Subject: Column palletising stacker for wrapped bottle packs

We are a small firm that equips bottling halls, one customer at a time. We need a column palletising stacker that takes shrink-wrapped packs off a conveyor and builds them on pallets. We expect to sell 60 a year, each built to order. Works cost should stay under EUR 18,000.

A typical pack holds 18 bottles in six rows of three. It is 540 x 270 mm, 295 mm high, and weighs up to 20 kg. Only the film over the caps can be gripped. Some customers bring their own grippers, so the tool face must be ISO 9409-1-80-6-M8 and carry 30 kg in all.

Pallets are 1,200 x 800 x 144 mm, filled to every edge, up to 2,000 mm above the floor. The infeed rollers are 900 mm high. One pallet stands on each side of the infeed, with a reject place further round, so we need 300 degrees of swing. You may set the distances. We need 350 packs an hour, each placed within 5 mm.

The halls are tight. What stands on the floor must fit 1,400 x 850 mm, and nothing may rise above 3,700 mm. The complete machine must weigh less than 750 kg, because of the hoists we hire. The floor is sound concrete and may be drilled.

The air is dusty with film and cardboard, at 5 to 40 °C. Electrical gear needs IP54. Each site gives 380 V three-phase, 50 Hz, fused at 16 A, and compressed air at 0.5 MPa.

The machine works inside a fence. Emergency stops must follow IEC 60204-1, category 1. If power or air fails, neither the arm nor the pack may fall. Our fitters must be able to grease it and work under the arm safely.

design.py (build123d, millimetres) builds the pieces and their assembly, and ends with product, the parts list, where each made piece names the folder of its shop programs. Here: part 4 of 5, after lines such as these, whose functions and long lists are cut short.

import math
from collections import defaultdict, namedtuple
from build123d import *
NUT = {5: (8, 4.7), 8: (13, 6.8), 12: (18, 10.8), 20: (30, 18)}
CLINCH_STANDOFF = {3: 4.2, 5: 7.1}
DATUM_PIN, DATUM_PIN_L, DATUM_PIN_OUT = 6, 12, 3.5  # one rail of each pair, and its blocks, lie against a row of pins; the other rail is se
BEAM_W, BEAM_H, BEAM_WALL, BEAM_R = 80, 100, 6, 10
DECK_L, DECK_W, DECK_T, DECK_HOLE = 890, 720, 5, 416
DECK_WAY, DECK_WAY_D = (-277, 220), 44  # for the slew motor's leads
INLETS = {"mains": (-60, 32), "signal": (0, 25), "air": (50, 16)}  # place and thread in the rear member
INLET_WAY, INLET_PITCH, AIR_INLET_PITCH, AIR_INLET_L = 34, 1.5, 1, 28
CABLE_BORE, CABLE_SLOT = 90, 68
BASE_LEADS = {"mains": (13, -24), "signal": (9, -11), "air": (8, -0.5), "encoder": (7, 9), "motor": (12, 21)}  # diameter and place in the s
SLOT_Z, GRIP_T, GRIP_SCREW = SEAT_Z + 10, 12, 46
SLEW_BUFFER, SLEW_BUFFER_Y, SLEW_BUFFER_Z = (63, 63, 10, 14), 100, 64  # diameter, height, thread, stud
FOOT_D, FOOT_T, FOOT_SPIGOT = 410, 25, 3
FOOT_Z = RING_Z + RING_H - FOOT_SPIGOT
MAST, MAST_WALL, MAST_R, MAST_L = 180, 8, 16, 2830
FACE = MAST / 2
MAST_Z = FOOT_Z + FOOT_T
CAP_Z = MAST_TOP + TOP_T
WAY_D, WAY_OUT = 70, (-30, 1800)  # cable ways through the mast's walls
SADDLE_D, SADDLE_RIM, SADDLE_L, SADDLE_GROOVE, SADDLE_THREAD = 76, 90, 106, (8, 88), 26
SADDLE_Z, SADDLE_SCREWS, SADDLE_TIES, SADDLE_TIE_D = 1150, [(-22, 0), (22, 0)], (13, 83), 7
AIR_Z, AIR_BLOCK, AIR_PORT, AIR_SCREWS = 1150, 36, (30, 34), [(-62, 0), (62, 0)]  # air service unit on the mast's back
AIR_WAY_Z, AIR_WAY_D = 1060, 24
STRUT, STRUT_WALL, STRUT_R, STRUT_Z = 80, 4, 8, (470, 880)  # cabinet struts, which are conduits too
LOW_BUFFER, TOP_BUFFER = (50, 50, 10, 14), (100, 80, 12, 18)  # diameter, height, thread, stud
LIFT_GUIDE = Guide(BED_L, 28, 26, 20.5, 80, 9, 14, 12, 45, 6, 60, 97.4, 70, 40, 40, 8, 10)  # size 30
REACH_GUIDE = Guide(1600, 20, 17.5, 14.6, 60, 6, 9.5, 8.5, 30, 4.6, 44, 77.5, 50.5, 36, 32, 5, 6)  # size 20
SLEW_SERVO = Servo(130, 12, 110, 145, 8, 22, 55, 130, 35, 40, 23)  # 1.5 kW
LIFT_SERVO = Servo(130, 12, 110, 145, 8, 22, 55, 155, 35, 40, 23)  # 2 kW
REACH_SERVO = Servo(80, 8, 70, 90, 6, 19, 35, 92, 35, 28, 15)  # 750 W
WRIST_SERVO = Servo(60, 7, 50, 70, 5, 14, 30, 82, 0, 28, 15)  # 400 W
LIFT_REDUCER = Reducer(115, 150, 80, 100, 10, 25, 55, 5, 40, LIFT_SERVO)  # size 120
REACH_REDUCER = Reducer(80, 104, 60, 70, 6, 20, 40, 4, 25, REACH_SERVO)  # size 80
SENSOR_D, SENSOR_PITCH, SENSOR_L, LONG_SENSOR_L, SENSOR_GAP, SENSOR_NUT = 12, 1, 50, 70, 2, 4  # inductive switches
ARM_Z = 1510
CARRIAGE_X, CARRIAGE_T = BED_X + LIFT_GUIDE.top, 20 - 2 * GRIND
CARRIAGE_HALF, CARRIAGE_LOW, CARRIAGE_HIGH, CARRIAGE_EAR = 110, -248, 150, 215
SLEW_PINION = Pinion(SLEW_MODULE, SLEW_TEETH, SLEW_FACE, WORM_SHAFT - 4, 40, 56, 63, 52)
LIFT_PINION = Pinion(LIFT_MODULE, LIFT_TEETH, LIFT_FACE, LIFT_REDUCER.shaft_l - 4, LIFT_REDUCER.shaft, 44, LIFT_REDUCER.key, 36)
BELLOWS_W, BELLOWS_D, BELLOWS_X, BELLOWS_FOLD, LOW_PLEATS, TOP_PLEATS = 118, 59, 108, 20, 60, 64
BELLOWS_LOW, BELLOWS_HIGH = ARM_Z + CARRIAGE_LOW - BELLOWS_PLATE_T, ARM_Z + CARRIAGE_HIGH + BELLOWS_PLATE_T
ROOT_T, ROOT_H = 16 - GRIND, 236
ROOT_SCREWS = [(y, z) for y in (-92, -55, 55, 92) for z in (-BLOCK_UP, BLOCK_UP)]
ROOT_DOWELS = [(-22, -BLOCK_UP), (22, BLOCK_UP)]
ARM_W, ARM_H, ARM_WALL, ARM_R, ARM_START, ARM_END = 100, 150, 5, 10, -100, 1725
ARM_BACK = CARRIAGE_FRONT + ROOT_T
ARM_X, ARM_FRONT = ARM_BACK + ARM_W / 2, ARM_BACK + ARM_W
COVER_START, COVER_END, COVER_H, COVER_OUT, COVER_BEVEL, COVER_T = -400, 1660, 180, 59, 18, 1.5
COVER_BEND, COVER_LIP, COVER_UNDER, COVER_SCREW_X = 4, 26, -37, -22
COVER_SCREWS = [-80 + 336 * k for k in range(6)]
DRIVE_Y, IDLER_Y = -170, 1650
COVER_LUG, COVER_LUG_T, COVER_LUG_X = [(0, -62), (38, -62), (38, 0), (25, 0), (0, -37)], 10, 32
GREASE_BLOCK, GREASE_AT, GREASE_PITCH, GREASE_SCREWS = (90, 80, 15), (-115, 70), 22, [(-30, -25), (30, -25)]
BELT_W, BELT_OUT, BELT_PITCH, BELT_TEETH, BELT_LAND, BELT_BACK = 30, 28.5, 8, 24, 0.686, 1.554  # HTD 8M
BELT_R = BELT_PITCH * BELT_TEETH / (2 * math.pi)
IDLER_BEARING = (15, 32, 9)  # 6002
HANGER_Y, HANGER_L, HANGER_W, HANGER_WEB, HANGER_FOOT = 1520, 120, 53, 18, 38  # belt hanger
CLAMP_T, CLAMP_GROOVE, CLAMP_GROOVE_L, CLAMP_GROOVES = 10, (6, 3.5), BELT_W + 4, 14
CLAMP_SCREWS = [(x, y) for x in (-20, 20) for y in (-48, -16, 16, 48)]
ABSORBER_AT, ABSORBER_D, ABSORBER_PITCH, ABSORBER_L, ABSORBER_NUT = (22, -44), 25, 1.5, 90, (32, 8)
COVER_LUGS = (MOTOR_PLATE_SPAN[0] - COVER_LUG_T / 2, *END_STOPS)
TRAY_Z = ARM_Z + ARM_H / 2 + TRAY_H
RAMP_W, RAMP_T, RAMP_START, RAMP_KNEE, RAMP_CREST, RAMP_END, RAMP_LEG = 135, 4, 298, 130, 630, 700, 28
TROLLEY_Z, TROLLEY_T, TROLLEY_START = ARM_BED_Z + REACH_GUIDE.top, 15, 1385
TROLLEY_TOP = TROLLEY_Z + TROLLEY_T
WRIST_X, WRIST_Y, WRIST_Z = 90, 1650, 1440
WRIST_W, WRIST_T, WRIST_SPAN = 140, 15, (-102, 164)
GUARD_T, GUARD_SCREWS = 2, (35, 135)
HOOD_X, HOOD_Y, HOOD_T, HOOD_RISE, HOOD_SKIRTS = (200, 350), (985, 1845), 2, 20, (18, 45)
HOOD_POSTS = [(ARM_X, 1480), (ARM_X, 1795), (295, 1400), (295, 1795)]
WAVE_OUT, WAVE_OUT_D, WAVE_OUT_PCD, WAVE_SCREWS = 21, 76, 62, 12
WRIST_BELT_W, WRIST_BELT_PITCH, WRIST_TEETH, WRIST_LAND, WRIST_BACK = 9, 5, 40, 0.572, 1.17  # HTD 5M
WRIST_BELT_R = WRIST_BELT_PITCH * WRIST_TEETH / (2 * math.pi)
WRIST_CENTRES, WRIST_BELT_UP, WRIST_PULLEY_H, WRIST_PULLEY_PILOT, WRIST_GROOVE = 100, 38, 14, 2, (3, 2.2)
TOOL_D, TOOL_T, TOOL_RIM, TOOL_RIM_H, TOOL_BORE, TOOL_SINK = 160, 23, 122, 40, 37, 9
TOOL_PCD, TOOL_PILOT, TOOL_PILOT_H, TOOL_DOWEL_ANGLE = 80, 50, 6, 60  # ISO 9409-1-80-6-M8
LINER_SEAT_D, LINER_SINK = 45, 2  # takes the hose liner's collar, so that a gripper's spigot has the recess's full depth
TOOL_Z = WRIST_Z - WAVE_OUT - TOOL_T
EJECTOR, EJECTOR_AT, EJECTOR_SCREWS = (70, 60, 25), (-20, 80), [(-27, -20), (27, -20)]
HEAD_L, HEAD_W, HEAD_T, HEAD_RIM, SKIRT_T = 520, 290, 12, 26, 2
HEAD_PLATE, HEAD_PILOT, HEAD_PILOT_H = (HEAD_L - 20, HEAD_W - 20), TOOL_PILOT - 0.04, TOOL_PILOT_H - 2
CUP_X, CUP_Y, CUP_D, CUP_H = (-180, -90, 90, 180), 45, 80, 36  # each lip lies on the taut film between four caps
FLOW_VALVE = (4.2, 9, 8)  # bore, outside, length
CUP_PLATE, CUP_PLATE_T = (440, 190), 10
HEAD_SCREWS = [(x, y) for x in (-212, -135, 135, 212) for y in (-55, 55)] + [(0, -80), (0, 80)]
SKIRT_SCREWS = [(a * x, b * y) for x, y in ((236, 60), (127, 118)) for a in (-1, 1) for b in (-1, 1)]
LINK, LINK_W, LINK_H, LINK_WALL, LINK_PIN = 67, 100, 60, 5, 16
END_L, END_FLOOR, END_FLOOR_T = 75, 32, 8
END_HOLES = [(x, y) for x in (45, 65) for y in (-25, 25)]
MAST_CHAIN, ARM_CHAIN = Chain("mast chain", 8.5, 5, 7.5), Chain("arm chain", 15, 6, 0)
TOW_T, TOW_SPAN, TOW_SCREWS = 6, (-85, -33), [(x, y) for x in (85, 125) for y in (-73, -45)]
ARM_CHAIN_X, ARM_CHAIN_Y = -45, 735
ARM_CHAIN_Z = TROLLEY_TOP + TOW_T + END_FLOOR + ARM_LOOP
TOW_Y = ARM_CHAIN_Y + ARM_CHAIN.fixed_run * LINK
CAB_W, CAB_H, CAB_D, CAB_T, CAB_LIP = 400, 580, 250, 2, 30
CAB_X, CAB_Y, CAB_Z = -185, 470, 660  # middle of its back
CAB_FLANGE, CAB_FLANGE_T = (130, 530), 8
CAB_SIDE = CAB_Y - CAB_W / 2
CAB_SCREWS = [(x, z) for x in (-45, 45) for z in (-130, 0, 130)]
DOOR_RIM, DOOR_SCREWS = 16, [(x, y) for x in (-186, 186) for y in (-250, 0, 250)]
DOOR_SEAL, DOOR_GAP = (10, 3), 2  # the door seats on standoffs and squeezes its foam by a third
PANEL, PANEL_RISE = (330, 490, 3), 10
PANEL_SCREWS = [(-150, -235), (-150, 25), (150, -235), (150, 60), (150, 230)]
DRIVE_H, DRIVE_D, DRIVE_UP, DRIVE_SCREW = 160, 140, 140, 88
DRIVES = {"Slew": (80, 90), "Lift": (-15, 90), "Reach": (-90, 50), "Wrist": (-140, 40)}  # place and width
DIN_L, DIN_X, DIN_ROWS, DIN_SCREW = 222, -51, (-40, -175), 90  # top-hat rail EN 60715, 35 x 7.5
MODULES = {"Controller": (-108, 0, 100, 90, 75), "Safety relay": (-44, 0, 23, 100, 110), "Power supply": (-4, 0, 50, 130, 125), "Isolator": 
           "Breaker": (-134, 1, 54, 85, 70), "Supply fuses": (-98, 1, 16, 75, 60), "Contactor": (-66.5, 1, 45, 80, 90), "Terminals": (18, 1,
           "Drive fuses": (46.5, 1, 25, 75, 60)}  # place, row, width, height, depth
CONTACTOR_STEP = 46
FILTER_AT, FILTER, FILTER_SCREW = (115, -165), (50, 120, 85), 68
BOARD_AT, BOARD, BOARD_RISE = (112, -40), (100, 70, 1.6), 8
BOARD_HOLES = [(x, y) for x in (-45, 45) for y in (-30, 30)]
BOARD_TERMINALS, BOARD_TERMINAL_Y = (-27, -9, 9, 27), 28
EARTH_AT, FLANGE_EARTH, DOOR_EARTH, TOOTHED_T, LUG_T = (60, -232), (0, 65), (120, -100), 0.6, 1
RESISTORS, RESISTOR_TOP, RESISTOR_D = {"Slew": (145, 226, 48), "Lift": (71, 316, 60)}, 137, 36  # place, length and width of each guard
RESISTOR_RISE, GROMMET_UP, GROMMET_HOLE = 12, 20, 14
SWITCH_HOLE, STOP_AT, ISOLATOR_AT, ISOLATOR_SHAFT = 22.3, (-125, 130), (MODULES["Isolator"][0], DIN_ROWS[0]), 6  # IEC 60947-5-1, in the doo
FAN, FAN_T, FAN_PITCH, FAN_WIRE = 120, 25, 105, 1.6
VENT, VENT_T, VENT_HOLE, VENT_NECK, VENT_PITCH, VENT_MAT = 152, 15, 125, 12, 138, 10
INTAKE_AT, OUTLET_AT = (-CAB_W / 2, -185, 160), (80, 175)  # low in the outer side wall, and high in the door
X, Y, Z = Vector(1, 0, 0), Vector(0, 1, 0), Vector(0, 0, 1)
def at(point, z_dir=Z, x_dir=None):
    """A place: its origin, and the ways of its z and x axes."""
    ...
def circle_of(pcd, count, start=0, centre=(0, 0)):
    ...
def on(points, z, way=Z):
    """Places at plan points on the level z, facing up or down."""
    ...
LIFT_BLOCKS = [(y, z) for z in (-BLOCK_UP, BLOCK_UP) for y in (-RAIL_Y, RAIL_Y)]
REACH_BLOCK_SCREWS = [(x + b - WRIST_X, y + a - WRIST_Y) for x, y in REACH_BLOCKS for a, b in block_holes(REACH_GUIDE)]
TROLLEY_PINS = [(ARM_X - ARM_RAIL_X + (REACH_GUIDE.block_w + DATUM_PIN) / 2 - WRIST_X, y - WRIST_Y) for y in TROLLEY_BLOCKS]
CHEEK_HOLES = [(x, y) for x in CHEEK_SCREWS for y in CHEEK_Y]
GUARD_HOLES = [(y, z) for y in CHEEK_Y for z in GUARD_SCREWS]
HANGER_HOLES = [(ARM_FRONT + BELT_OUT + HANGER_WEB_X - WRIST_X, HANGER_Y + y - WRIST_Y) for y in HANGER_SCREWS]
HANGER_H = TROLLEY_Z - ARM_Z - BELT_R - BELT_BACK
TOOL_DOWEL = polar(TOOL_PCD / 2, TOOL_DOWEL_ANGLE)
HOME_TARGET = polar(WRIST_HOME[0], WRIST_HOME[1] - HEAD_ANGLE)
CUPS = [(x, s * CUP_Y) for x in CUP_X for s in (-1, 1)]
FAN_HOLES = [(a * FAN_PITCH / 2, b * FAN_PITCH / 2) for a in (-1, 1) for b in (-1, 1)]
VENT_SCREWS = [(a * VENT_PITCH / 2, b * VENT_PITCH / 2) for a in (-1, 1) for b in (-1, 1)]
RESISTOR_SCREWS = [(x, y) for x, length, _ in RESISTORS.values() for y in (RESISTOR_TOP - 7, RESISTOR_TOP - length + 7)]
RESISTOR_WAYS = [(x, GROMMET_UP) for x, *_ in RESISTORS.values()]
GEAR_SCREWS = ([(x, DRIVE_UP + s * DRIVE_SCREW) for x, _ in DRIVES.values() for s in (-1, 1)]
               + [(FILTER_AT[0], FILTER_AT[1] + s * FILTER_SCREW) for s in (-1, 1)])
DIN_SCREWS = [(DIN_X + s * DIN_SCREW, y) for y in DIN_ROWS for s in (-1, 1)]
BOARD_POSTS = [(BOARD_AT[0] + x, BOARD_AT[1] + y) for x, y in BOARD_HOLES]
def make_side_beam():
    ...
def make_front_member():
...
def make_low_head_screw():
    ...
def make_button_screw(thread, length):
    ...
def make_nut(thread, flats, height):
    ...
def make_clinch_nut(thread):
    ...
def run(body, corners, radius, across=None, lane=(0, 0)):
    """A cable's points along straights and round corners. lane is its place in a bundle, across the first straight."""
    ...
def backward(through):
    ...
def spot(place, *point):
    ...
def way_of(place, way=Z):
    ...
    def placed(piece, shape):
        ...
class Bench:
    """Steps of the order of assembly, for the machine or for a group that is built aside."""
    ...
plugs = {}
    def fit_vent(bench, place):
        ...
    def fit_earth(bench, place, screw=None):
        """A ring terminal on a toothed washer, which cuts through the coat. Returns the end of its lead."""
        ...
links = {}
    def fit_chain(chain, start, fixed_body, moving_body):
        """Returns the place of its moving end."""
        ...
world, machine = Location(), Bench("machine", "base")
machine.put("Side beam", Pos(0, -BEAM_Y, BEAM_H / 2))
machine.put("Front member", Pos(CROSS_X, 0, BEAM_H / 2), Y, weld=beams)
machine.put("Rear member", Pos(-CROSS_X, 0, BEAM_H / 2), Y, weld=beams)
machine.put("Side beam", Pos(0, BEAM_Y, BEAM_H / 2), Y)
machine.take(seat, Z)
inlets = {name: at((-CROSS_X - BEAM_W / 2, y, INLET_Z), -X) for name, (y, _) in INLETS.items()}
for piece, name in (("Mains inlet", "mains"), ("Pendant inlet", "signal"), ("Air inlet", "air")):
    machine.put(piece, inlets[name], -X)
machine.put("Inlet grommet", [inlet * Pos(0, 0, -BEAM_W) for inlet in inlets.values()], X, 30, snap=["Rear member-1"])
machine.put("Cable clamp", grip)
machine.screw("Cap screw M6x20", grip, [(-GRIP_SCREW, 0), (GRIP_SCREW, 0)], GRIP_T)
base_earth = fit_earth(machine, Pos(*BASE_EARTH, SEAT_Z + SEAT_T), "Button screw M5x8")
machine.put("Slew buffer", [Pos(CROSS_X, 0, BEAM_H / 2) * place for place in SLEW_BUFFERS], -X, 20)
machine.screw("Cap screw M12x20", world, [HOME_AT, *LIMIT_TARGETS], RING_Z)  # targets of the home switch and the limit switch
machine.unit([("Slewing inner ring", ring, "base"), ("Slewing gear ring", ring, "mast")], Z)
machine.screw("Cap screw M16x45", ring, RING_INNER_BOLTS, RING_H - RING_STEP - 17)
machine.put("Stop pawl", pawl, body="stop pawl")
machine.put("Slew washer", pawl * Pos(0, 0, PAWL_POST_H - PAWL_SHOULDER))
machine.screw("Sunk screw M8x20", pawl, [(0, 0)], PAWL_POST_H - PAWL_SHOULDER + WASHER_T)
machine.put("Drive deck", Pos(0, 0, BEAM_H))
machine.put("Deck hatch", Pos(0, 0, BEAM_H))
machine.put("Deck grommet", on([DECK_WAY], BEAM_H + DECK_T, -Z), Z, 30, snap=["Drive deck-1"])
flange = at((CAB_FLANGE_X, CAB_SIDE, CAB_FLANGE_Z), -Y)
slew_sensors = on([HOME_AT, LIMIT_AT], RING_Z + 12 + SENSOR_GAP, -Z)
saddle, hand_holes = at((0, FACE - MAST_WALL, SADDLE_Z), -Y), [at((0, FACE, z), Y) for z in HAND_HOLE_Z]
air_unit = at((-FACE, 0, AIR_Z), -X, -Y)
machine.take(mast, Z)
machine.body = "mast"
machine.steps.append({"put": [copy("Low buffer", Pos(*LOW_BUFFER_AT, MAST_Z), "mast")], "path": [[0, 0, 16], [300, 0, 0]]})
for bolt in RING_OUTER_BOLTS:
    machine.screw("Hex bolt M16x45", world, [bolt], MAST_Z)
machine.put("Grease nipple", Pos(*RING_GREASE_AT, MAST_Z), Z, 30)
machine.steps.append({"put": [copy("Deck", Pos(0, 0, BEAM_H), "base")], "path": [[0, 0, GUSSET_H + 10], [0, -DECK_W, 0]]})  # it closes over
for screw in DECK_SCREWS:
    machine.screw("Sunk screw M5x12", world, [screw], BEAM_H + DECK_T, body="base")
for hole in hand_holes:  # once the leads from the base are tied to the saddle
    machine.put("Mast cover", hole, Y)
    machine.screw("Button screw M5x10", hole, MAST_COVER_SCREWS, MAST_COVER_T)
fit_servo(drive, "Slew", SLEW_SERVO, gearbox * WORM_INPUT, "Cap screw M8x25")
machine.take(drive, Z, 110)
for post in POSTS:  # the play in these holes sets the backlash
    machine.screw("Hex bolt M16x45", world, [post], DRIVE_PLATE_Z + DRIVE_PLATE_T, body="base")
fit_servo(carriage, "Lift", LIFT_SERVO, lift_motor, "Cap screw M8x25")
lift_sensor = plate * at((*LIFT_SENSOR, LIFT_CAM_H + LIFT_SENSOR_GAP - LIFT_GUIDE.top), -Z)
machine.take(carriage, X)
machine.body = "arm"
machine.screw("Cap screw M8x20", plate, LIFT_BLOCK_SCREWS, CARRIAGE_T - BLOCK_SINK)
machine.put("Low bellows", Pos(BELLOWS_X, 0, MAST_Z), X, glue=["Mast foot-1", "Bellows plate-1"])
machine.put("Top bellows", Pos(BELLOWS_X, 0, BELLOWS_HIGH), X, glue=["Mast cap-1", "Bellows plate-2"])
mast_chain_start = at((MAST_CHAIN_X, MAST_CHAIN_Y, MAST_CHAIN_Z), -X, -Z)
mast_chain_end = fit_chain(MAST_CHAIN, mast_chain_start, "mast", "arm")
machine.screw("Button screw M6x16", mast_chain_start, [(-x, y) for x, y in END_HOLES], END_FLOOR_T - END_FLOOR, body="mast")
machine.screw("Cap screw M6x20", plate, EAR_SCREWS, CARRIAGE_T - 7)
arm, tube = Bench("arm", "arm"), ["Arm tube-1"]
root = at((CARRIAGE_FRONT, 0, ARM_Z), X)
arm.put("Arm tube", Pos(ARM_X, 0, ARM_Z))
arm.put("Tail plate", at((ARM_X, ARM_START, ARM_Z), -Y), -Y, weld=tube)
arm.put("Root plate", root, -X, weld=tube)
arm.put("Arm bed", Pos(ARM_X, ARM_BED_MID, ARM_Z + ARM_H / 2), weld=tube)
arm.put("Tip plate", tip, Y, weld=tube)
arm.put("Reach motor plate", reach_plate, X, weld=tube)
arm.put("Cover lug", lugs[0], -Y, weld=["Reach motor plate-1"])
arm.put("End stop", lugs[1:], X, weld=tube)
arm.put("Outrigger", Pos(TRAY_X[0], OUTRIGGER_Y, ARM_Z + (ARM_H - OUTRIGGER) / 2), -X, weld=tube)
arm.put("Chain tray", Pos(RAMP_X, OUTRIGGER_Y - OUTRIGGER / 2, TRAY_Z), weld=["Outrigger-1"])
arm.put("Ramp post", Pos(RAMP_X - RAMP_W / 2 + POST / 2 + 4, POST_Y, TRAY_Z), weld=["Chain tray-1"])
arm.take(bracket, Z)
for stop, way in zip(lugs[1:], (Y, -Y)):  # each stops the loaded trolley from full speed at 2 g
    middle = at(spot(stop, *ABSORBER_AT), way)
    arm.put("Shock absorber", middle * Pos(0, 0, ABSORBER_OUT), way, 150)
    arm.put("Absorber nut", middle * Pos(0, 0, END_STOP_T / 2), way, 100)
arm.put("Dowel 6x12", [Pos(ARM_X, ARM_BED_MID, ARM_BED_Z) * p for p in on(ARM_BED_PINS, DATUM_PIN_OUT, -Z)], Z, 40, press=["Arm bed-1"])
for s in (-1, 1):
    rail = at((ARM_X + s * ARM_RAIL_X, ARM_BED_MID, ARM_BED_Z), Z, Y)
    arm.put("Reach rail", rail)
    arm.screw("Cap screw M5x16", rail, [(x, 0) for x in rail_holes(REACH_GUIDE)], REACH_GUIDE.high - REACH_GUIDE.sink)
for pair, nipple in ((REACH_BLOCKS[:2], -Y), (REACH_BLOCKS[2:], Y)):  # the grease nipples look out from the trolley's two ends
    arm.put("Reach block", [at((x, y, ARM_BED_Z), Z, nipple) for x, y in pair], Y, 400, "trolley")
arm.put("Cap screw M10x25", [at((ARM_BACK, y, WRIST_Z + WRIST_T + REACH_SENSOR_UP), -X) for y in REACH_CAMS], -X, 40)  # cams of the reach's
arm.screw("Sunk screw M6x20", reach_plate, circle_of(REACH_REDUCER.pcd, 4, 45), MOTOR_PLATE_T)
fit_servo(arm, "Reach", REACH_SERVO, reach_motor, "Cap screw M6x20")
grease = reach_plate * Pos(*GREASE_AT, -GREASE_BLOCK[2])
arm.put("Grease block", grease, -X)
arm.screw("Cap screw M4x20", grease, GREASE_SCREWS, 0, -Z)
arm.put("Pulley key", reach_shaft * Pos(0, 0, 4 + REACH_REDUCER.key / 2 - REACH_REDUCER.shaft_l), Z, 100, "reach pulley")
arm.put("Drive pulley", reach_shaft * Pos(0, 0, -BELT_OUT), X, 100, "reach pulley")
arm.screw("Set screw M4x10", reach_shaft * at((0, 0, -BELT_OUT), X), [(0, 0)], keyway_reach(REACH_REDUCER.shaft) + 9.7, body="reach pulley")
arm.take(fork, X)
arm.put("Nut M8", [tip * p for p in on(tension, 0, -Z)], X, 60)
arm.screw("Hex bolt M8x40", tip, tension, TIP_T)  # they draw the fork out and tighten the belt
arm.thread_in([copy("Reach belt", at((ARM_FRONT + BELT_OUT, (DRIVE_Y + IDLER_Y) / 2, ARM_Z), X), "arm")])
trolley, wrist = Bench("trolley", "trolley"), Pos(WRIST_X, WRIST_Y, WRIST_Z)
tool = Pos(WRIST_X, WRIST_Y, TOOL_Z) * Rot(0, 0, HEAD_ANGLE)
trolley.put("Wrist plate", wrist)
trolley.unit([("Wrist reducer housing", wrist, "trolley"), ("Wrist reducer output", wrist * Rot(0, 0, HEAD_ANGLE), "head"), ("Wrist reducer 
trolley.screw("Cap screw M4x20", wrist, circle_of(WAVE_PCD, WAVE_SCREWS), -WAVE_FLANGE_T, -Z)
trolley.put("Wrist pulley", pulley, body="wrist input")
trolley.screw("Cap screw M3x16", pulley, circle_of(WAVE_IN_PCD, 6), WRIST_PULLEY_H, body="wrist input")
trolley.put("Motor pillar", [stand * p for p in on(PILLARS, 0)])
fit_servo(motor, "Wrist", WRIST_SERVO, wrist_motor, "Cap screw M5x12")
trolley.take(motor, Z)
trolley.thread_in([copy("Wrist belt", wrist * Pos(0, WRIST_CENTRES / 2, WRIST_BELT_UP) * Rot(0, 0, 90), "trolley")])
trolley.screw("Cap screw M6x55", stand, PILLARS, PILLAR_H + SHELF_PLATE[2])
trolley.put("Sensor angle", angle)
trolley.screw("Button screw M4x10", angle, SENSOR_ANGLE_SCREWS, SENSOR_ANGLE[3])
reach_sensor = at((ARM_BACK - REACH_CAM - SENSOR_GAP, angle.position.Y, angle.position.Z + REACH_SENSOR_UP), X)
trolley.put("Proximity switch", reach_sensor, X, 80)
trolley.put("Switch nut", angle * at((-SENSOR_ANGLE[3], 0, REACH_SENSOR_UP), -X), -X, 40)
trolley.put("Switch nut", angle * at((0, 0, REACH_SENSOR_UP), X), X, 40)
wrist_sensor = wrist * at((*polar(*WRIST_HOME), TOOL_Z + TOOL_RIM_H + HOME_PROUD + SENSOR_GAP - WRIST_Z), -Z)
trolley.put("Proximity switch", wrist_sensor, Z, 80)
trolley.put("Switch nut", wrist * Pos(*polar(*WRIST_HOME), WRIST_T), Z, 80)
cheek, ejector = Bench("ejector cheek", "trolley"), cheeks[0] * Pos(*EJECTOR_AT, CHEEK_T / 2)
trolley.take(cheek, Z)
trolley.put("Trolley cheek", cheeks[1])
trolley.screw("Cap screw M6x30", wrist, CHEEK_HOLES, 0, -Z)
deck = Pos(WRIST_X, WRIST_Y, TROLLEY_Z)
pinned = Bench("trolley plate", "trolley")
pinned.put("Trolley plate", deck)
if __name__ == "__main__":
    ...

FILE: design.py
    pinned.put("Dowel 6x12", [deck * p for p in on(TROLLEY_PINS, -DATUM_PIN_OUT)], -Z, 40, press=["Trolley plate-1"])
    trolley.take(pinned, Z)
    trolley.screw("Cap screw M6x30", deck, CHEEK_HOLES, TROLLEY_T)
    guard = wrist * at((-WRIST_W / 2 - GUARD_T, 0, WRIST_T), X)
    trolley.put("Wrist guard", guard, -X)
    trolley.screw("Button screw M4x10", guard, GUARD_HOLES, 0, -Z)
    guard = wrist * at((WRIST_W / 2, 0, WRIST_T), X)
    trolley.put("Inner guard", guard, X, 50)
    trolley.screw("Button screw M4x10", guard, GUARD_HOLES, GUARD_T)
    hanger = Pos(ARM_FRONT + BELT_OUT, HANGER_Y, TROLLEY_Z - HANGER_H)
    trolley.put("Belt hanger", hanger, -Z)
    trolley.screw("Cap screw M8x30", deck, HANGER_HOLES, TROLLEY_T)
    hub = Bench("tool flange", "head")
    hub.put("Tool flange", tool)
    hub.screw("Cap screw M8x20", tool, [HOME_TARGET], HOME_SEAT)
    hub.put("Hose liner", tool * Pos(0, 0, TOOL_PILOT_H + LINER_SINK), -Z, 120, press=["Tool flange-1"])
    trolley.take(hub, -Z)
    trolley.screw("Cap screw M4x20", tool, circle_of(WAVE_OUT_PCD, WAVE_SCREWS, 15), TOOL_SINK, -Z, "head")
    arm.take(trolley, Z)
    arm.screw("Cap screw M5x20", deck, REACH_BLOCK_SCREWS, TROLLEY_T, body="trolley")
    clamp = hanger * Pos(0, 0, -BELT_BACK - BELT_LAND)
    arm.put("Belt clamp", clamp, X, 100, "trolley")
    arm.screw("Cap screw M5x25", clamp, CLAMP_SCREWS, -CLAMP_T, -Z, "trolley")
    cover, cover_place = Bench("arm cover", "arm"), Pos(ARM_FRONT, 0, ARM_Z - ARM_H / 2 - COVER_T)
    cover.put("Arm cover", cover_place)
    cover.put("Cover end", cover_place * at((0, COVER_START, 0), -Y), -Y, weld=["Arm cover-1"])
    machine.put("Dowel 10x30", [root * Pos(y, z, -18) for y, z in ROOT_DOWELS], X, 60, press=["Carriage plate-1"])
    machine.take(arm, path=[X * 40, Z * 80, X * 900])
    machine.screw("Cap screw M12x30", root, ROOT_SCREWS, ROOT_T)
    machine.take(cover, X)
    machine.screw("Button screw M5x8", cover_place, [(COVER_SCREW_X, y) for y in COVER_SCREWS], 0, -Z)
    machine.screw("Button screw M4x8", cover_place, [(COVER_LUG_X, y) for y in COVER_LUGS], COVER_H)
    arm_chain_start, tow = at((ARM_CHAIN_X, ARM_CHAIN_Y, ARM_CHAIN_Z), Z, Y), Pos(ARM_CHAIN_X, TOW_Y, TROLLEY_TOP)
    machine.body = "trolley"
    machine.put("Tow plate", tow)
    machine.screw("Cap screw M6x20", tow, TOW_SCREWS, TOW_T)
    arm_chain_end = fit_chain(ARM_CHAIN, arm_chain_start, "arm", "trolley")
    machine.screw("Button screw M6x16", arm_chain_start, [(-x, y) for x, y in END_HOLES], END_FLOOR_T - END_FLOOR, body="arm")
    machine.screw("Sunk screw M6x12", tow, [(y, -x) for x, y in END_HOLES], 0, -Z)
    machine.put("Hood post", on(HOOD_POSTS, TROLLEY_TOP), Z, 40)
    machine.put("Trolley hood", Pos(HOOD_X[0], HOOD_Y[0], TROLLEY_TOP + HOOD_RISE + HOOD_T))
    machine.screw("Button screw M5x10", world, HOOD_POSTS, TROLLEY_TOP + HOOD_RISE + HOOD_T)

    # ---- suction head
    head, cups = Bench("suction head", "head"), tool * Pos(0, 0, -HEAD_T - CUP_PLATE_T)
    head.put("Head plate", tool)
    head.put("Dowel 8x20", tool * Pos(*TOOL_DOWEL, -11), Z, 40, press=["Head plate-1"])
    head.put("Swivel fitting", tool * Pos(0, 0, HEAD_PILOT_H), Z, 40)
    head.put("Head gasket", tool * Pos(0, 0, -HEAD_T), -Z)
    head.put("Cup plate", cups, -Z)
    head.screw("Cap screw M5x20", cups, HEAD_SCREWS, 0, -Z)
    head.put("Head skirt", tool * Pos(0, 0, -HEAD_T), -Z)
    head.screw("Button screw M5x10", tool, SKIRT_SCREWS, -HEAD_T - SKIRT_T, -Z)
    for cup in on(CUPS, 0):
        valve = cups * cup * Pos(0, 0, CUP_STUD - FLOW_VALVE[2])
        head.unit([("Cup fitting", cups * cup, "head"), ("Flow valve", valve, "head"), ("Suction cup", cups * cup, "head")], -Z, 60)
    machine.take(head, -Z, 100)
    machine.body = "head"
    machine.screw("Cap screw M8x35", cups, circle_of(TOOL_PCD, 6, 30), 0, -Z)

    # ---- cabinet: sealed to IP54 and cooled through two filters; the braking resistors give off their heat outside it, in guards
    cabinet, box = Bench("cabinet", "mast"), at((CAB_X, CAB_Y, CAB_Z), -X, -Y)
    shell = cabinet.put("Cabinet shell", box)

    cabinet.put("Door standoff", [box * p for p in on(DOOR_SCREWS, CAB_D - CAB_T)], X, 20, press=shell)
    cabinet.put("Clinch nut M6", [box * at(p, -X) for p in CAB_SIDE_NUTS], Y, 20, press=shell)
    cabinet.put("Clinch nut M4", [box * p for p in on(RESISTOR_SCREWS, CAB_T)], -X, 20, press=shell)
    cabinet.put("Clinch nut M4", [box * INTAKE * p for p in on(VENT_SCREWS, -CAB_T, -Z)], -Y, 20, press=shell)
    cabinet.put("Panel standoff", [box * p for p in on(PANEL_SCREWS, 0)], X, 30, press=shell)
    for s in (-1, 1):
        cabinet.put("Cabinet end", box * at((0, s * CAB_H / 2, 0), Y * -s, X * -s), Z * s, weld=shell)
    cabinet.put("Grommet", [box * p for p in on(RESISTOR_WAYS, 0)], X, 20, snap=shell)
    for axis, (x, length, _) in RESISTORS.items():
        cabinet.put(f"{axis} braking resistor", box * at((x, RESISTOR_TOP - length / 2, 0), -Z), X)
    cabinet.screw("Button screw M4x8", box, RESISTOR_SCREWS, -2, -Z)
    machine.take(cabinet, Y)
    machine.body = "mast"
    machine.screw("Cap screw M6x16", flange, CAB_SCREWS, CAB_FLANGE_T)
    mast_earth = fit_earth(machine, flange * at((*FLANGE_EARTH, -CAB_T), -Z), "Button screw M5x10")
    gear, panel = Bench("gear panel", "mast"), box * Pos(0, 0, PANEL_RISE + PANEL[2])
    gear.put("Gear panel", box * Pos(0, 0, PANEL_RISE))
    gear.put("Board standoff", [panel * p for p in on(BOARD_POSTS, -PANEL[2])], X, 30, press=["Gear panel-1"])
    gear.put("Clinch nut M5", [panel * p for p in on([*GEAR_SCREWS, *DIN_SCREWS, EARTH_AT], -PANEL[2], -Z)], X, 20, press=["Gear panel-1"])
    gear.put("Panel grommet", [panel * p for p in on(RESISTOR_WAYS, 0, -Z)], -X, 20, snap=["Gear panel-1"])
    din_rails = gear.put("Top-hat rail", [panel * Pos(DIN_X, y) for y in DIN_ROWS], -X)
    gear.screw("Button screw M5x8", panel, DIN_SCREWS, 1)
    board = panel * Pos(*BOARD_AT, BOARD_RISE - PANEL[2])
    gear.put("Relay board", board, -X)
    gear.screw("Cap screw M3x6", board, BOARD_HOLES, BOARD[2])
    for axis, (x, _) in DRIVES.items():
        gear.put(f"{axis} servo drive", panel * Pos(x, DRIVE_UP), -X)
    gear.put("Mains filter", panel * Pos(*FILTER_AT), -X)
    gear.screw("Button screw M5x10", panel, GEAR_SCREWS, 3)
    panel_earth = fit_earth(gear, panel * Pos(*EARTH_AT), "Button screw M5x8")
    for name, (x, row, *_) in MODULES.items():
        for k in range(2 if name == "Contactor" else 1):
            gear.put(name, panel * Pos(x + k * CONTACTOR_STEP, DIN_ROWS[row], 7.5), -X, snap=[din_rails[row]])
    machine.take(gear, -X)
    machine.screw("Button screw M5x10", panel, PANEL_SCREWS)
    intake, fan = Bench("filter fan", "mast"), box * INTAKE * at((0, 0, -VENT_NECK), -Z)
    fit_vent(intake, box * INTAKE)
    intake.put("Fan", fan, -Y)
    intake.put("Fan guard", fan * Pos(0, 0, FAN_T), -Y)
    intake.screw("Cap screw M4x35", fan, FAN_HOLES, FAN_T + FAN_WIRE)
    machine.take(intake, Y)
    machine.screw("Cap screw M4x20", box * INTAKE, VENT_SCREWS, VENT_T)
    door = box * Pos(0, 0, CAB_D + DOOR_GAP + CAB_T)
    lid = Bench("cabinet door", "mast")
    lid.put("Cabinet door", door)
    outlet = door * Pos(*OUTLET_AT)
    lid.put("Clinch nut M4", [outlet * p for p in on(VENT_SCREWS, -CAB_T, -Z)], X, 20, press=["Cabinet door-1"])
    lid.put("Door seal", door * at((0, 0, -CAB_T), -Z), X, glue=["Cabinet door-1"])
    fit_vent(lid, outlet)
    lid.screw("Cap screw M4x20", outlet, VENT_SCREWS, VENT_T)
    for outside, inside, point in (("Stop button", "Stop contacts", STOP_AT), ("Isolator handle", "Door coupling", ISOLATOR_AT)):
        lid.put(outside, door * Pos(*point), -X, 40)
        lid.put(inside, door * at((*point, -CAB_T), -Z), X, 40)
    lid.screw("Button screw M5x10", door, [DOOR_EARTH])
    door_earth = fit_earth(lid, door * at((*DOOR_EARTH, -CAB_T), -Z))
    machine.take(lid, -X)
    machine.screw("Button screw M5x8", door, DOOR_SCREWS)
    machine.put("Bottle pack", cups * Pos(0, 0, -CUP_H), -Z, body="head")

    # ---- cables
    # The operator's station stands outside the fence, with the lockable main switch at 1100, a stop button and the pendant. It feeds the base's two
    #   sockets, so that no lead in the mast is live when it is locked off. The cabinet's isolator and button are for service. The leads end at the sockets
    # Rails. 380 V three-phase, 16 A, in 2.5 mm2: base inlet, slew bore, isolator, breaker C16, filter, two contactors in series, then the slew drive (1.5 kW, 5.4 A,
    #   17 A peak) and the lift drive (2 kW, 8.4 A, 20 A peak). Behind 6 A fuses, in 0.75 mm2: reach (750 W, 2.8 A, 8.5 A peak) and wrist (400 W, 1.6 A, 5 A peak).
    #   Earth: base, gear panel, cabinet with mast, and door each have a screw of their own; arm and trolley are earthed through their motors' leads.
    #   24 V, 10 A: from the supply, behind the breaker and 2 A fuses, to controller and fan, and in 1 mm2 to the safety relay, for contactors, relay board and the drives' logic.
    #   Air, 0.5 MPa: base fitting, service unit on the mast, ejector. It never enters the cabinet.
    # Each motor has a black power lead and a green encoder lead from its drive. The slew's go down through the slew bore, the others through the
    #   mast chain, and the wrist's on through the arm chain. The three brakes (24 V; 0.8, 0.8 and 0.5 A) hang on the relay board, by two cores of their power leads.
    #   Each drive works its own brake's relay, and keeps its torque until the brake has shut.
    # The five proximity switches, the air pressure switch and the ejector's valves and vacuum switch go to the controller.
    # The pendant's data cores go on from the safety relay's terminals to the controller, with the relay's state. All leads are tied at both ends of each chain.
    # The stop buttons, the fence and the resistors' thermal switches feed the safety relay in two channels. Its instant contacts tell the drives to ramp down and shut
    #   the brakes; 0.5 s later its delayed contacts take off their torque, and drop both contactors and the board's supply (stop category 1, IEC 60204-1).
    #   If a drive trips, the board's Zener clamp lets the brake shut in about 45 ms, in which the loaded arm sinks 5 mm.
    # The ejector's valve is open without current, and its non-return valve keeps the vacuum if the air fails, until the pack is set down.
    BLACK, GREEN, GREY, BLUE, EARTH = "black rubber", "#2f8f3a plastic", "dark grey plastic", "#27466e plastic", "#9fb52a plastic"
    cables = []

    def cable(diameter, finish, *runs):
        cables.append({"d": diameter, "finish": finish, "through": [mark for part in runs for mark in part]})

    def drive_plug(axis, name):
        return spot(panel, DRIVES[axis][0], DRIVE_UP + DRIVE_PLUGS[name], DRIVE_D + PLUG_H)

    def terminal(name, side, along=0):
        x, row, _, height, depth = MODULES[name]
        return spot(panel, x + along, DIN_ROWS[row] + side * height * 0.375, depth - 7.5)

    def board_terminal(k, side):
        return spot(board, BOARD_TERMINALS[k], side * BOARD_TERMINAL_Y, BOARD[2] + PLUG_H)

    def filter_terminal(side):
        return spot(panel, FILTER_AT[0], FILTER_AT[1] + side * 45, FILTER[2] + PLUG_H)

    def air_way(side):
        """From the mast's inside through a grommet up to a port of the service unit."""
        port = spot(air_unit, side * AIR_BLOCK, -AIR_PORT[0], AIR_PORT[1])
        return [(-SADDLE_D / 2 - 4, port.Y, AIR_WAY_Z), (port.X, port.Y, AIR_WAY_Z), port]

    def before(point, x):
        return Vector(x, point.Y, point.Z)

    def jumper(diameter, start, end, depth, finish=GREY):
        """Between two terminals, that far before the cabinet's back."""
        cable(diameter, finish, run("mast", [start, before(start, CAB_X - depth), before(end, CAB_X - depth), end], 4 * diameter))

    def into_cabinet(diameter, mast_way, level, lane, end):
        """From the mast's inside through a strut to a terminal."""
        mouth = Vector(-FACE - CAB_SIDE - 27, CAB_SIDE + 27, level)
        bundle = run("mast", [*mast_way, (-30, -60, level), mouth, mouth + Y * 23], 56, X if level > CAB_Z else Y, lane)
        last = Vector(bundle[-1][1])
        return bundle + run("mast", [last, last + Y * 3.2 * diameter, before(end, last.X), end], 3.2 * diameter)[1:]

    def through_chain(chain, start, end, first, last, lane):
        marks = [(first, start, -END_L), (first, start, -LINK / 2), *[(f"{chain.name} {k + 1}", p, LINK / 2) for k, p in enumerate(links[chain])], (last, end, LINK / 2)]
        return [[body, [round(v, 2) for v in spot(p, x, *lane)], [round(v, 4) for v in way_of(p, X)]] for body, p, x in marks]

    way_out = [(WAY_OUT[0], FACE + 5, WAY_OUT[1]), (WAY_OUT[0], -60, WAY_OUT[1])]

    def up_the_mast(diameter, start, grid, lane):
        """From a terminal in the cabinet, or from the service unit."""
        if start is air_unit:
            down = run("mast", [*way_out, (WAY_OUT[0], -60, AIR_Z + 200)], 56, X, grid) + run("mast", [Vector(air_way(1)[0]) + Z * 60, *air_way(1)], 28)
        else:
            down = into_cabinet(diameter, way_out, STRUT_Z[1], grid, start)
        return backward(down) + through_chain(MAST_CHAIN, mast_chain_start, mast_chain_end, "mast", "arm", lane)

    for finish, source, lane, end in (
            (BLACK, "mains", (0, -13), terminal("Isolator", -1)), (GREY, "signal", (-10, -4), terminal("Safety relay", -1)), (BLUE, "air", None, None),
            (GREEN, "encoder", (-13, 7), drive_plug("Slew", "encoder")), (BLACK, "motor", (0, 12), drive_plug("Slew", "motor"))):
        diameter, y = BASE_LEADS[source]
        if source in inlets:
            start = spot(inlets[source], 0, 0, -AIR_INLET_L if source == "air" else -12)
            corners = [start, before(start, -315), (-248, y, SLOT_Z)]
        else:
            start = plugs["Slew", source]
            x = DECK_WAY[0] + (8 if source == "motor" else -8)
            corners = [start, before(start, x), (x, start.Y, SLOT_Z), (x, y, SLOT_Z)]
        below = run("base", [*corners, (0, y, SLOT_Z), (0, y, FOOT_Z)], 42)
        r, place = (SADDLE_D + diameter) / 2, saddle.position.Y - sum(SADDLE_GROOVE) / 2 + y
        over = [(r, place, SADDLE_Z - 40), (r, place, SADDLE_Z + r), (-r, place, SADDLE_Z + r)]
        if source == "air":
            cable(diameter, finish, below, run("mast", [*over, *air_way(-1)], r))
        else:
            cable(diameter, finish, below, run("mast", [*over, (-r, place, 800)], r), into_cabinet(diameter, [(-30, -60, 560)], STRUT_Z[0], lane, end))
    start = spot(inlets["mains"], -10, 0, -12)
    cable(4, EARTH, run("base", [start, before(start, -310), base_earth + Z * 15 - X * 40, base_earth], 16))
    for sensor, lane, along in zip(slew_sensors, ((12, -4), (12, 4)), (36, 44)):
        tail = spot(sensor, 0, 0, -LONG_SENSOR_L)
        cable(4.5, GREY, run("mast", [tail, tail + Z * 40], 0), into_cabinet(4.5, [(-30, -60, 390)], STRUT_Z[0], lane, terminal("Controller", -1, along)))
    start = spot(air_unit, AIR_BLOCK, -20, 15)
    corners = [start, (start.X, start.Y, AIR_WAY_Z + 7), (-65, start.Y, AIR_WAY_Z + 7), (-50, start.Y - 25, AIR_WAY_Z - 30)]
    cable(3, GREY, run("mast", corners, 12), into_cabinet(3, [(-30, -60, 960)], STRUT_Z[1], (0, -12), terminal("Controller", 1, 44)))

    # to the carriage and the arm's root: they turn under the lock lug, and pass the chain above the head
    lift_tail = spot(lift_sensor, 0, 0, -LONG_SENSOR_L)
    for diameter, finish, start, grid, y, out, up, end in (
            (12, BLACK, drive_plug("Lift", "motor"), (0, 0), -30, 10, 16, plugs["Lift", "motor"]), (7, GREEN, drive_plug("Lift", "encoder"), (11, 5), -17, 22, 16, plugs["Lift", "encoder"]),
            (9, BLACK, drive_plug("Reach", "motor"), (-12, -5), -5, 10, 28, plugs["Reach", "motor"]), (7, GREEN, drive_plug("Reach", "encoder"), (-11, 6), 7, 22, 28, plugs["Reach", "encoder"]),
            (4.5, GREY, terminal("Controller", 1, 36), (21, 0), 17, 10, 6, lift_tail)):
        top = spot(mast_chain_end, END_L, y, -11)
        side, z, bend = CARRIAGE_EAR + out, TOOL_Z + up, max(3.2 * diameter, 25)
        corners = [top, top + Z * bend, Vector(22, top.Y, top.Z + bend), (22, side, z)]
        if end is lift_tail:
            corners += [(200, side, z), (200, 60, 1245), (200, end.Y + 30, 1245), before(end, 200), end]
        elif end.X > ARM_FRONT:
            x = 240 + y
            corners += [(x, side, z), (x, 100, 1253), (x, end.Y, 1253), before(end, 330), end]
        else:
            x = ARM_BACK + 35 + y
            corners += [(x, side, z), (x, 120, 1412), (x, end.Y, 1412), end + X * 45, end]
        cable(diameter, finish, up_the_mast(diameter, start, grid, (y, -11)), run("arm", corners, bend))

    # grease lines to the lift's blocks
    for k, (y, z) in enumerate(LIFT_BLOCKS):
        start = spot(grease, GREASE_PITCH * (k - 1.5), GREASE_BLOCK[1] / 2 - 10, 0)
        nipple = Vector(CARRIAGE_X - 6.5, y, ARM_Z + z + LIFT_GUIDE.block_l / 2 + 10)
        over = Vector(nipple.X, y if z > 0 else math.copysign(CARRIAGE_HALF - 2, y), BELLOWS_HIGH + (8 if z > 0 else -6))
        down = [] if z > 0 else [(over.X, over.Y, ARM_Z), (nipple.X, y, ARM_Z - 20)]
        cable(4, "black plastic", run("arm", [start, start - X * 25, (ARM_BACK + 5 * k, -170, ARM_Z + 135), before(over, ARM_BACK + 5 * k), over, *down, nipple], 13))

    # over the ramp and through the arm chain to the trolley
    reach_tail, wrist_tail = (spot(sensor, 0, 0, -SENSOR_L) for sensor in (reach_sensor, wrist_sensor))
    ejector_air, ejector_plug = spot(ejector, 10, EJECTOR[1] / 2 + 10, 10), spot(ejector, -20, EJECTOR[1] / 2 + 10, 17)
    wrist_power, wrist_encoder = plugs["Wrist", "motor"], plugs["Wrist", "encoder"]
    chain_top, knee = spot(mast_chain_end, END_L, 0, 9), TRAY_Z + RAMP_KNEE
    ramp = [chain_top, chain_top + Z * 60, (chain_top.X, 268, chain_top.Z + 123), (ARM_CHAIN_X, 268, chain_top.Z + 133), (ARM_CHAIN_X, 268, knee + 22),
            (ARM_CHAIN_X, RAMP_CREST - 40, ARM_CHAIN_Z - 12), (ARM_CHAIN_X, RAMP_CREST - 10, ARM_CHAIN_Z - 4)]
    for diameter, finish, start, grid, y, drop in (
            (8, BLACK, drive_plug("Wrist", "motor"), (11, -6), -23, [(wrist_power.X, 1614, 1520), (wrist_power.X, wrist_power.Y, 1520), wrist_power]),
            (7, GREEN, drive_plug("Wrist", "encoder"), (0, 12), -13, [(wrist_encoder.X, 1605, 1509), (wrist_encoder.X, wrist_encoder.Y, 1509), wrist_encoder]),
            (4.5, GREY, terminal("Controller", 1, 18), (-9, 14), -4, [(reach_tail.X - 18, 1598, reach_tail.Z), reach_tail]),
            (4.5, GREY, terminal("Controller", 1, 0), (19, 9), 4, [wrist_tail]),
            (5, GREY, terminal("Controller", 1, -18), (-10, -15), 13, [ejector_plug]),
            (8, BLUE, air_unit, (0, -12), 23, [ejector_air])):
        out, over = spot(arm_chain_end, END_L - 15, y, 0), Vector(drop[0])
        cable(diameter, finish, up_the_mast(diameter, start, grid, (-y, 9)), run("arm", ramp, 48, way_of(mast_chain_end, Y), (-y, 0)),
              through_chain(ARM_CHAIN, arm_chain_start, arm_chain_end, "arm", "trolley", (y, 0)),
              run("trolley", [out, (out.X, over.Y, out.Z), (over.X, over.Y, out.Z), *drop], 3.2 * diameter))
    vacuum = spot(ejector, 20, 15, EJECTOR[2] + 10)
    cable(8, BLUE, run("trolley", [vacuum, (WRIST_X, WRIST_Y, vacuum.Z), (WRIST_X, WRIST_Y, vacuum.Z - 50)], 40), [["head", list(spot(tool, 0, 0, HEAD_PILOT_H + SWIVEL_H)), [0, 0, -1]]])

    # inside the cabinet
    for start, end, depth in ((terminal("Isolator", 1, -12), terminal("Breaker", 1), 172), (terminal("Breaker", -1), filter_terminal(-1), 162),
                              (filter_terminal(1), terminal("Contactor", 1, -12), 160), (terminal("Contactor", -1), terminal("Contactor", 1, CONTACTOR_STEP), 135),
                              (terminal("Contactor", -1, CONTACTOR_STEP), terminal("Terminals", 1), 135), (terminal("Terminals", -1, -8), terminal("Drive fuses", 1, 8), 110)):
        jumper(10, start, end, depth)
    for axis, along in (("Slew", 8), ("Lift", 0)):
        jumper(10, terminal("Terminals", -1, along), drive_plug(axis, "mains"), 195)
    for axis, along in (("Reach", 8), ("Wrist", -8)):
        jumper(7, terminal("Drive fuses", -1, along), drive_plug(axis, "mains"), 186)
    jumper(8, terminal("Breaker", 1, -16), terminal("Supply fuses", -1), 120)
    jumper(6, terminal("Supply fuses", 1), terminal("Power supply", -1), 158)
    earth, slack = terminal("Terminals", 1, 10), CAB_X - 228
    jumper(4, earth, panel_earth, 170, EARTH)
    cable(4, EARTH, run("mast", [earth, before(earth, mast_earth.X), mast_earth + Y * 30, mast_earth], 16))
    cable(4, EARTH, run("mast", [earth, before(earth, slack), (slack, earth.Y, door_earth.Z), before(door_earth, slack), door_earth], 16))
    start, end = spot(door, STOP_AT[0], STOP_AT[1] - 18, -35), terminal("Safety relay", 1, -5)
    cable(5, GREY, run("mast", [start, start - Z * 220, before(end, start.X) - Z * 105, before(end, start.X), end], 25))  # its loop lets the door come off
    jumper(5, terminal("Safety relay", -1, 4), terminal("Controller", -1, -36), 146)
    jumper(3, terminal("Power supply", 1, 9), terminal("Controller", 1, -36), 165)
    jumper(6, terminal("Power supply", 1), terminal("Safety relay", 1, 5), 156)
    for k in range(2):
        jumper(3, terminal("Safety relay", -1, 16 * k - 8), terminal("Contactor", 1, 14 + k * CONTACTOR_STEP), 138)
    jumper(3, terminal("Safety relay", 1), board_terminal(0, 1), 150)
    for axis in DRIVES:  # logic supply, stop order and both channels of safe torque off
        jumper(5, terminal("Safety relay", 1), drive_plug(axis, "control") + Y * 5, 180)
    for k, axis in enumerate(("Lift", "Slew", "Reach"), 1):
        jumper(3, drive_plug(axis, "control") - Y * 5, board_terminal(k, -1), 174)
        jumper(4, board_terminal(k, 1), drive_plug(axis, "brake"), 178)
    for finish, side in (("red plastic", -2.5), (BLACK, 2.5)):
        start, end = terminal("Power supply", -1, side - 18), spot(fan, side, -FAN / 2, 15)
        cable(2, finish, run("mast", [start, before(start, end.X), (end.X, end.Y, start.Z), end], 15))
    bus = [terminal("Controller", 1, -45)] + [drive_plug(axis, side) for axis in reversed(DRIVES) for side in ("bus in", "bus out")]
    for start, end in zip(bus[::2], bus[1::2]):
        jumper(5, start, end, 182)
    for axis, way in zip(RESISTORS, RESISTOR_WAYS):
        element = spot(box, *way, -RESISTOR_RISE)
        jumper(6, element + Z * 1.7, drive_plug(axis, "resistor"), 192, BLACK)
        jumper(3, element - Z * 3.2, terminal("Safety relay", 1, -8), 156)  # thermal switch

    assembly = Compound(children=[
        *placed("Side beam", make_side_beam()),  # Side beam
        *placed("Front member", make_front_member()),  # Front member
        *placed("Rear member", make_rear_member()),  # Rear member
        *placed("Bearing seat", make_bearing_seat()),  # Bearing seat
        *placed("Drive post", make_drive_post()),  # Drive post
        *placed("Pawl post", make_pawl_post()),  # Pawl post
        *placed("Stop pawl", make_stop_pawl()),  # Stop pawl
        *placed("Deck", make_deck()),  # Deck
        *placed("Drive deck", make_drive_deck()),  # Drive deck
        *placed("Deck hatch", make_deck_hatch()),  # Deck hatch
        *placed("Air inlet", make_air_inlet()),  # Air inlet
        *placed("Slewing inner ring", make_slewing_inner_ring()),  # Slewing inner ring
        *placed("Slewing gear ring", make_slewing_gear_ring()),  # Slewing gear ring
        *placed("Grease nipple", make_grease_nipple()),  # Grease nipple
        *placed("Slew drive plate", make_slew_drive_plate()),  # Slew drive plate
        *placed("Slew gearbox housing", make_slew_gearbox_housing()),  # Slew gearbox housing
        *placed("Slew gearbox output", make_slew_gearbox_output()),  # Slew gearbox output
        *placed("Slew gearbox worm", make_slew_gearbox_worm()),  # Slew gearbox worm
        *placed("Slew pinion", make_slew_pinion()),  # Slew pinion
        *placed("End washer", make_end_washer()),  # End washer
        *placed("Slew washer", make_slew_washer()),  # Slew washer
        *placed("Mast foot", make_mast_foot()),  # Mast foot
        *placed("Mast tube", make_mast_tube()),  # Mast tube
        *placed("Mast cover", make_mast_cover()),  # Mast cover
        *placed("Cable saddle", make_cable_saddle()),  # Cable saddle
        *placed("Gusset", make_gusset()),  # Gusset
        *placed("Eye bolt", make_eye_bolt()),  # Eye bolt
        *placed("Rail bed", make_rail_bed()),  # Rail bed
        *placed("Mast top", make_mast_top()),  # Mast top
        *placed("Mast cap", make_mast_cap()),  # Mast cap
        *placed("Crown", make_crown()),  # Crown
        *placed("Lifting yoke", make_lifting_yoke()),  # Lifting yoke
        *placed("Yoke pad", make_yoke_pad()),  # Yoke pad
        *placed("Yoke shim", make_yoke_shim()),  # Yoke shim
        *placed("Lock lug", make_lock_lug()),  # Lock lug
        *placed("Chain anchor", make_chain_anchor()),  # Chain anchor
        *placed("Cabinet strut", make_cabinet_strut()),  # Cabinet strut
        *placed("Cabinet flange", make_cabinet_flange()),  # Cabinet flange
        *placed("Rack", make_rack()),  # Rack
        *placed("Carriage plate", make_carriage_plate()),  # Carriage plate
        *placed("Lift pinion", make_lift_pinion()),  # Lift pinion
        *placed("Bellows plate", make_bellows_plate()),  # Bellows plate
        *placed("Low striker", make_low_striker()),  # Low striker
        *placed("Top striker", make_top_striker()),  # Top striker
        *placed("Root plate", make_root_plate()),  # Root plate
        *placed("Arm tube", make_arm_tube()),  # Arm tube
        *placed("Arm bed", make_arm_bed()),  # Arm bed
        *placed("Tail plate", make_tail_plate()),  # Tail plate
        *placed("Tip plate", make_tip_plate()),  # Tip plate
        *placed("Reach motor plate", make_reach_motor_plate()),  # Reach motor plate
        *placed("Cover lug", make_cover_lug()),  # Cover lug
        *placed("End stop", make_end_stop()),  # End stop
        *placed("Shock absorber", make_shock_absorber()),  # Shock absorber
        *placed("Absorber nut", make_nut(ABSORBER_D, *ABSORBER_NUT)),  # Absorber nut
        *placed("Grease block", make_grease_block()),  # Grease block
        *placed("Outrigger", make_outrigger()),  # Outrigger
        *placed("Chain tray", make_chain_tray()),  # Chain tray
        *placed("Chain ramp", make_chain_ramp()),  # Chain ramp
        *placed("Ramp post", make_ramp_post()),  # Ramp post
        *placed("Arm cover", make_arm_cover()),  # Arm cover
        *placed("Cover end", make_cover_end()),  # Cover end
        *placed("Drive pulley", make_drive_pulley()),  # Drive pulley
        *placed("Idler", make_idler()),  # Idler
        *placed("Idler spacer", make_idler_spacer()),  # Idler spacer
        *placed("Idler axle", make_idler_axle()),  # Idler axle
        *placed("Idler fork", make_idler_fork()),  # Idler fork
        *placed("Belt hanger", make_belt_hanger()),  # Belt hanger
        *placed("Belt clamp", make_belt_clamp()),  # Belt clamp
        *placed("Trolley plate", make_trolley_plate()),  # Trolley plate
        *placed("Trolley cheek", make_trolley_cheek()),  # Trolley cheek
        *placed("Wrist plate", make_wrist_plate()),  # Wrist plate
        *placed("Sensor angle", make_sensor_angle()),  # Sensor angle
        *placed("Motor pillar", make_motor_pillar()),  # Motor pillar
        *placed("Wrist motor plate", make_wrist_motor_plate()),  # Wrist motor plate
        *placed("Wrist pulley", make_wrist_pulley()),  # Wrist pulley
        *placed("Motor pulley", make_motor_pulley()),  # Motor pulley
        *placed("Tool flange", make_tool_flange()),  # Tool flange
        *placed("Hose liner", make_hose_liner()),  # Hose liner
        *placed("Tow plate", make_tow_plate()),  # Tow plate
        *placed("Trolley hood", make_trolley_hood()),  # Trolley hood
        *placed("Hood post", make_hood_post()),  # Hood post
        *placed("Head plate", make_head_plate()),  # Head plate
        *placed("Head gasket", make_head_gasket()),  # Head gasket
        *placed("Cup plate", make_cup_plate()),  # Cup plate
        *placed("Head skirt", make_head_skirt()),  # Head skirt
        *placed("Swivel fitting", make_swivel_fitting()),  # Swivel fitting
        *placed("Cup fitting", make_cup_fitting()),  # Cup fitting
        *placed("Flow valve", make_flow_valve()),  # Flow valve
        *placed("Suction cup", make_suction_cup()),  # Suction cup
        *placed("Bottle pack", make_bottle_pack()),  # Bottle pack
        *placed("Chain fixed end", make_chain_fixed_end()),  # Chain fixed end
        *placed("Chain moving end", make_chain_moving_end()),  # Chain moving end
        *placed("Cabinet shell", make_cabinet_shell()),  # Cabinet shell
        *placed("Cabinet end", make_cabinet_end()),  # Cabinet end
        *placed("Cabinet door", make_cabinet_door()),  # Cabinet door
        *placed("Door seal", make_door_seal()),  # Door seal
        *placed("Vent grille", make_vent_grille()),  # Vent grille
        *placed("Filter mat", make_filter_mat()),  # Filter mat
        *placed("Gear panel", make_gear_panel()),  # Gear panel
        *placed("Relay board", make_relay_board()),  # Relay board
        *placed("Mains filter", make_mains_filter()),  # Mains filter
        *placed("Air regulator", make_air_regulator()),  # Air regulator
        *placed("Earth lug", make_earth_lug()),  # Earth lug
        *placed("Grommet", make_grommet(GROMMET_HOLE, CAB_T)),  # Grommet
        *placed("Panel grommet", make_grommet(GROMMET_HOLE, PANEL[2])),  # Panel grommet
        *placed("Air grommet", make_grommet(AIR_WAY_D, MAST_WALL)),  # Air grommet
        *placed("Inlet grommet", make_grommet(INLET_WAY, BEAM_WALL)),  # Inlet grommet
        *placed("Deck grommet", make_grommet(DECK_WAY_D, DECK_T)),  # Deck grommet
        *placed("Mast grommet", make_grommet(WAY_D, MAST_WALL)),  # Mast grommet
        *placed("Cable clamp", make_cable_clamp()),  # Cable clamp
        *placed("Foot grommet", make_grommet(CABLE_BORE, FOOT_T)),  # Foot grommet
        *placed("Inner guard", make_inner_guard()),  # Inner guard
        *placed("Fan guard", make_fan_guard()),  # Fan guard
        *placed("Toothed washer", make_ring(5.3, 10, TOOTHED_T)),  # Toothed washer
        *placed("Wrist guard", make_wrist_guard()),  # Wrist guard
        *placed("Fan", make_fan()),  # Fan
        *placed("Stop button", make_stop_button()),  # Stop button
        *placed("Isolator handle", make_isolator_handle()),  # Isolator handle
        *placed("Stop contacts", make_switch_body(36, 45)),  # Stop contacts
        *placed("Door coupling", make_door_coupling()),  # Door coupling
        *placed("Isolator", make_isolator()),  # Isolator
        *placed("Top-hat rail", make_din_rail()),  # Top-hat rail
        *placed("Controller", make_module("Controller")),  # Controller
        *placed("Safety relay", make_module("Safety relay")),  # Safety relay

        *placed("Power supply", make_module("Power supply")),  # Power supply
        *placed("Breaker", make_module("Breaker")),  # Breaker
        *placed("Supply fuses", make_module("Supply fuses")),  # Supply fuses
        *placed("Drive fuses", make_module("Drive fuses")),  # Drive fuses
        *placed("Contactor", make_module("Contactor")),  # Contactor
        *placed("Terminals", make_module("Terminals")),  # Terminals
        *placed("Slew braking resistor", make_resistor(*RESISTORS["Slew"][1:])),  # Slew braking resistor
        *placed("Lift braking resistor", make_resistor(*RESISTORS["Lift"][1:])),  # Lift braking resistor
        *placed("Slew servo drive", make_servo_drive(DRIVES["Slew"][1])),  # Slew servo drive
        *placed("Slew motor case", make_servo_case(SLEW_SERVO)),  # Slew motor case
        *placed("Slew motor rotor", make_servo_rotor(SLEW_SERVO)),  # Slew motor rotor
        *placed("Slew motor encoder", make_servo_encoder(SLEW_SERVO)),  # Slew motor encoder
        *placed("Slew motor brake", make_servo_brake(SLEW_SERVO)),  # Slew motor brake
        *placed("Lift servo drive", make_servo_drive(DRIVES["Lift"][1])),  # Lift servo drive
        *placed("Lift motor case", make_servo_case(LIFT_SERVO)),  # Lift motor case
        *placed("Lift motor rotor", make_servo_rotor(LIFT_SERVO)),  # Lift motor rotor
        *placed("Lift motor encoder", make_servo_encoder(LIFT_SERVO)),  # Lift motor encoder
        *placed("Lift motor brake", make_servo_brake(LIFT_SERVO)),  # Lift motor brake
        *placed("Reach servo drive", make_servo_drive(DRIVES["Reach"][1])),  # Reach servo drive
        *placed("Reach motor case", make_servo_case(REACH_SERVO)),  # Reach motor case
        *placed("Reach motor rotor", make_servo_rotor(REACH_SERVO)),  # Reach motor rotor
        *placed("Reach motor encoder", make_servo_encoder(REACH_SERVO)),  # Reach motor encoder
        *placed("Reach motor brake", make_servo_brake(REACH_SERVO)),  # Reach motor brake
        *placed("Wrist servo drive", make_servo_drive(DRIVES["Wrist"][1])),  # Wrist servo drive
        *placed("Wrist motor case", make_servo_case(WRIST_SERVO)),  # Wrist motor case
        *placed("Wrist motor rotor", make_servo_rotor(WRIST_SERVO)),  # Wrist motor rotor
        *placed("Wrist motor encoder", make_servo_encoder(WRIST_SERVO)),  # Wrist motor encoder
        *placed("Lift reducer housing", make_reducer_housing(LIFT_REDUCER)),  # Lift reducer housing
        *placed("Lift reducer output", make_reducer_output(LIFT_REDUCER)),  # Lift reducer output
        *placed("Lift reducer input", make_reducer_input(LIFT_REDUCER)),  # Lift reducer input
        *placed("Lift rail", make_rail(LIFT_GUIDE)),  # Lift rail
        *placed("Lift block", make_block(LIFT_GUIDE)),  # Lift block
        *placed("Reach reducer housing", make_reducer_housing(REACH_REDUCER)),  # Reach reducer housing
        *placed("Reach reducer output", make_reducer_output(REACH_REDUCER)),  # Reach reducer output
        *placed("Reach reducer input", make_reducer_input(REACH_REDUCER)),  # Reach reducer input
        *placed("Reach rail", make_rail(REACH_GUIDE)),  # Reach rail
        *placed("Reach block", make_block(REACH_GUIDE)),  # Reach block
        *placed("Wrist reducer housing", make_wave_housing()),  # Wrist reducer housing
        *placed("Wrist reducer output", make_wave_output()),  # Wrist reducer output
        *placed("Wrist reducer input", make_wave_input()),  # Wrist reducer input
        *placed("Motor plug M23", make_motor_plug(23)),  # Motor plug M23
        *placed("Motor plug M15", make_motor_plug(15)),  # Motor plug M15
        *placed("Mains inlet", make_inlet(INLETS["mains"][1])),  # Mains inlet
        *placed("Pendant inlet", make_inlet(INLETS["signal"][1])),  # Pendant inlet
        *placed("Chain inner link", make_inner_link()),  # Chain inner link
        *placed("Chain outer link", make_outer_link()),  # Chain outer link
        *placed("Low bellows", make_bellows(BELLOWS_LOW - MAST_Z, LOW_PLEATS)),  # Low bellows
        *placed("Top bellows", make_bellows(CAP_Z - BELLOWS_HIGH, TOP_PLEATS)),  # Top bellows
        *placed("Top buffer", make_buffer(*TOP_BUFFER)),  # Top buffer
        *placed("Low buffer", make_buffer(*LOW_BUFFER)),  # Low buffer
        *placed("Slew buffer", make_buffer(*SLEW_BUFFER)),  # Slew buffer
        *placed("Reach belt", make_belt(IDLER_Y - DRIVE_Y, BELT_R - BELT_LAND, BELT_R + BELT_BACK, BELT_W)),  # Reach belt
        *placed("Wrist belt", make_belt(WRIST_CENTRES, WRIST_BELT_R - WRIST_LAND, WRIST_BELT_R + WRIST_BACK, WRIST_BELT_W)),  # Wrist belt
        *placed("Idler bearing inner ring", make_ring(IDLER_BEARING[0], 20.4, IDLER_BEARING[2])),  # Idler bearing inner ring
        *placed("Idler bearing outer ring", make_ring(20.5, *IDLER_BEARING[1:])),  # Idler bearing outer ring
        *placed("Shim ring", make_ring(15.1, 21, 1)),  # Shim ring
        *placed("Pinion key", make_key(LIFT_PINION.bore, LIFT_PINION.key)),  # Pinion key
        *placed("Slew key", make_key(SLEW_PINION.bore, SLEW_PINION.key)),  # Slew key
        *placed("Pulley key", make_key(REACH_REDUCER.shaft, REACH_REDUCER.key)),  # Pulley key
        *placed("Proximity switch", make_sensor(SENSOR_L)),  # Proximity switch
        *placed("Long proximity switch", make_sensor(LONG_SENSOR_L)),  # Long proximity switch
        *placed("Lift proximity switch", make_sensor(LONG_SENSOR_L)),  # Lift proximity switch
        *placed("Switch nut", make_nut(SENSOR_D, 17, SENSOR_NUT)),  # Switch nut
        *placed("Vacuum ejector", make_ejector()),  # Vacuum ejector
        *placed("Panel standoff", make_ring(5, CLINCH_STANDOFF[5], PANEL_RISE)),  # Panel standoff
        *placed("Door standoff", make_ring(5, CLINCH_STANDOFF[5], CAB_T + DOOR_GAP)),  # Door standoff
        *placed("Board standoff", make_ring(3, CLINCH_STANDOFF[3], BOARD_RISE)),  # Board standoff
        *placed("Clinch nut M4", make_clinch_nut(4)),  # Clinch nut M4
        *placed("Clinch nut M5", make_clinch_nut(5)),  # Clinch nut M5
        *placed("Clinch nut M6", make_clinch_nut(6)),  # Clinch nut M6
        *placed("Nut M5", make_nut(5, *NUT[5])),  # Nut M5
        *placed("Nut M8", make_nut(8, *NUT[8])),  # Nut M8
        *placed("Nut M12", make_nut(12, *NUT[12])),  # Nut M12
        *placed("Nut M20", make_nut(20, *NUT[20])),  # Nut M20
        *placed("Button screw M4x8", make_button_screw(4, 8)),  # Button screw M4x8
        *placed("Button screw M4x10", make_button_screw(4, 10)),  # Button screw M4x10
        *placed("Button screw M5x8", make_button_screw(5, 8)),  # Button screw M5x8
        *placed("Button screw M5x10", make_button_screw(5, 10)),  # Button screw M5x10
        *placed("Button screw M6x16", make_button_screw(6, 16)),  # Button screw M6x16
        *placed("Button screw M8x10", make_button_screw(8, 10)),  # Button screw M8x10
        *placed("Low head screw M8x10", make_low_head_screw()),  # Low head screw M8x10
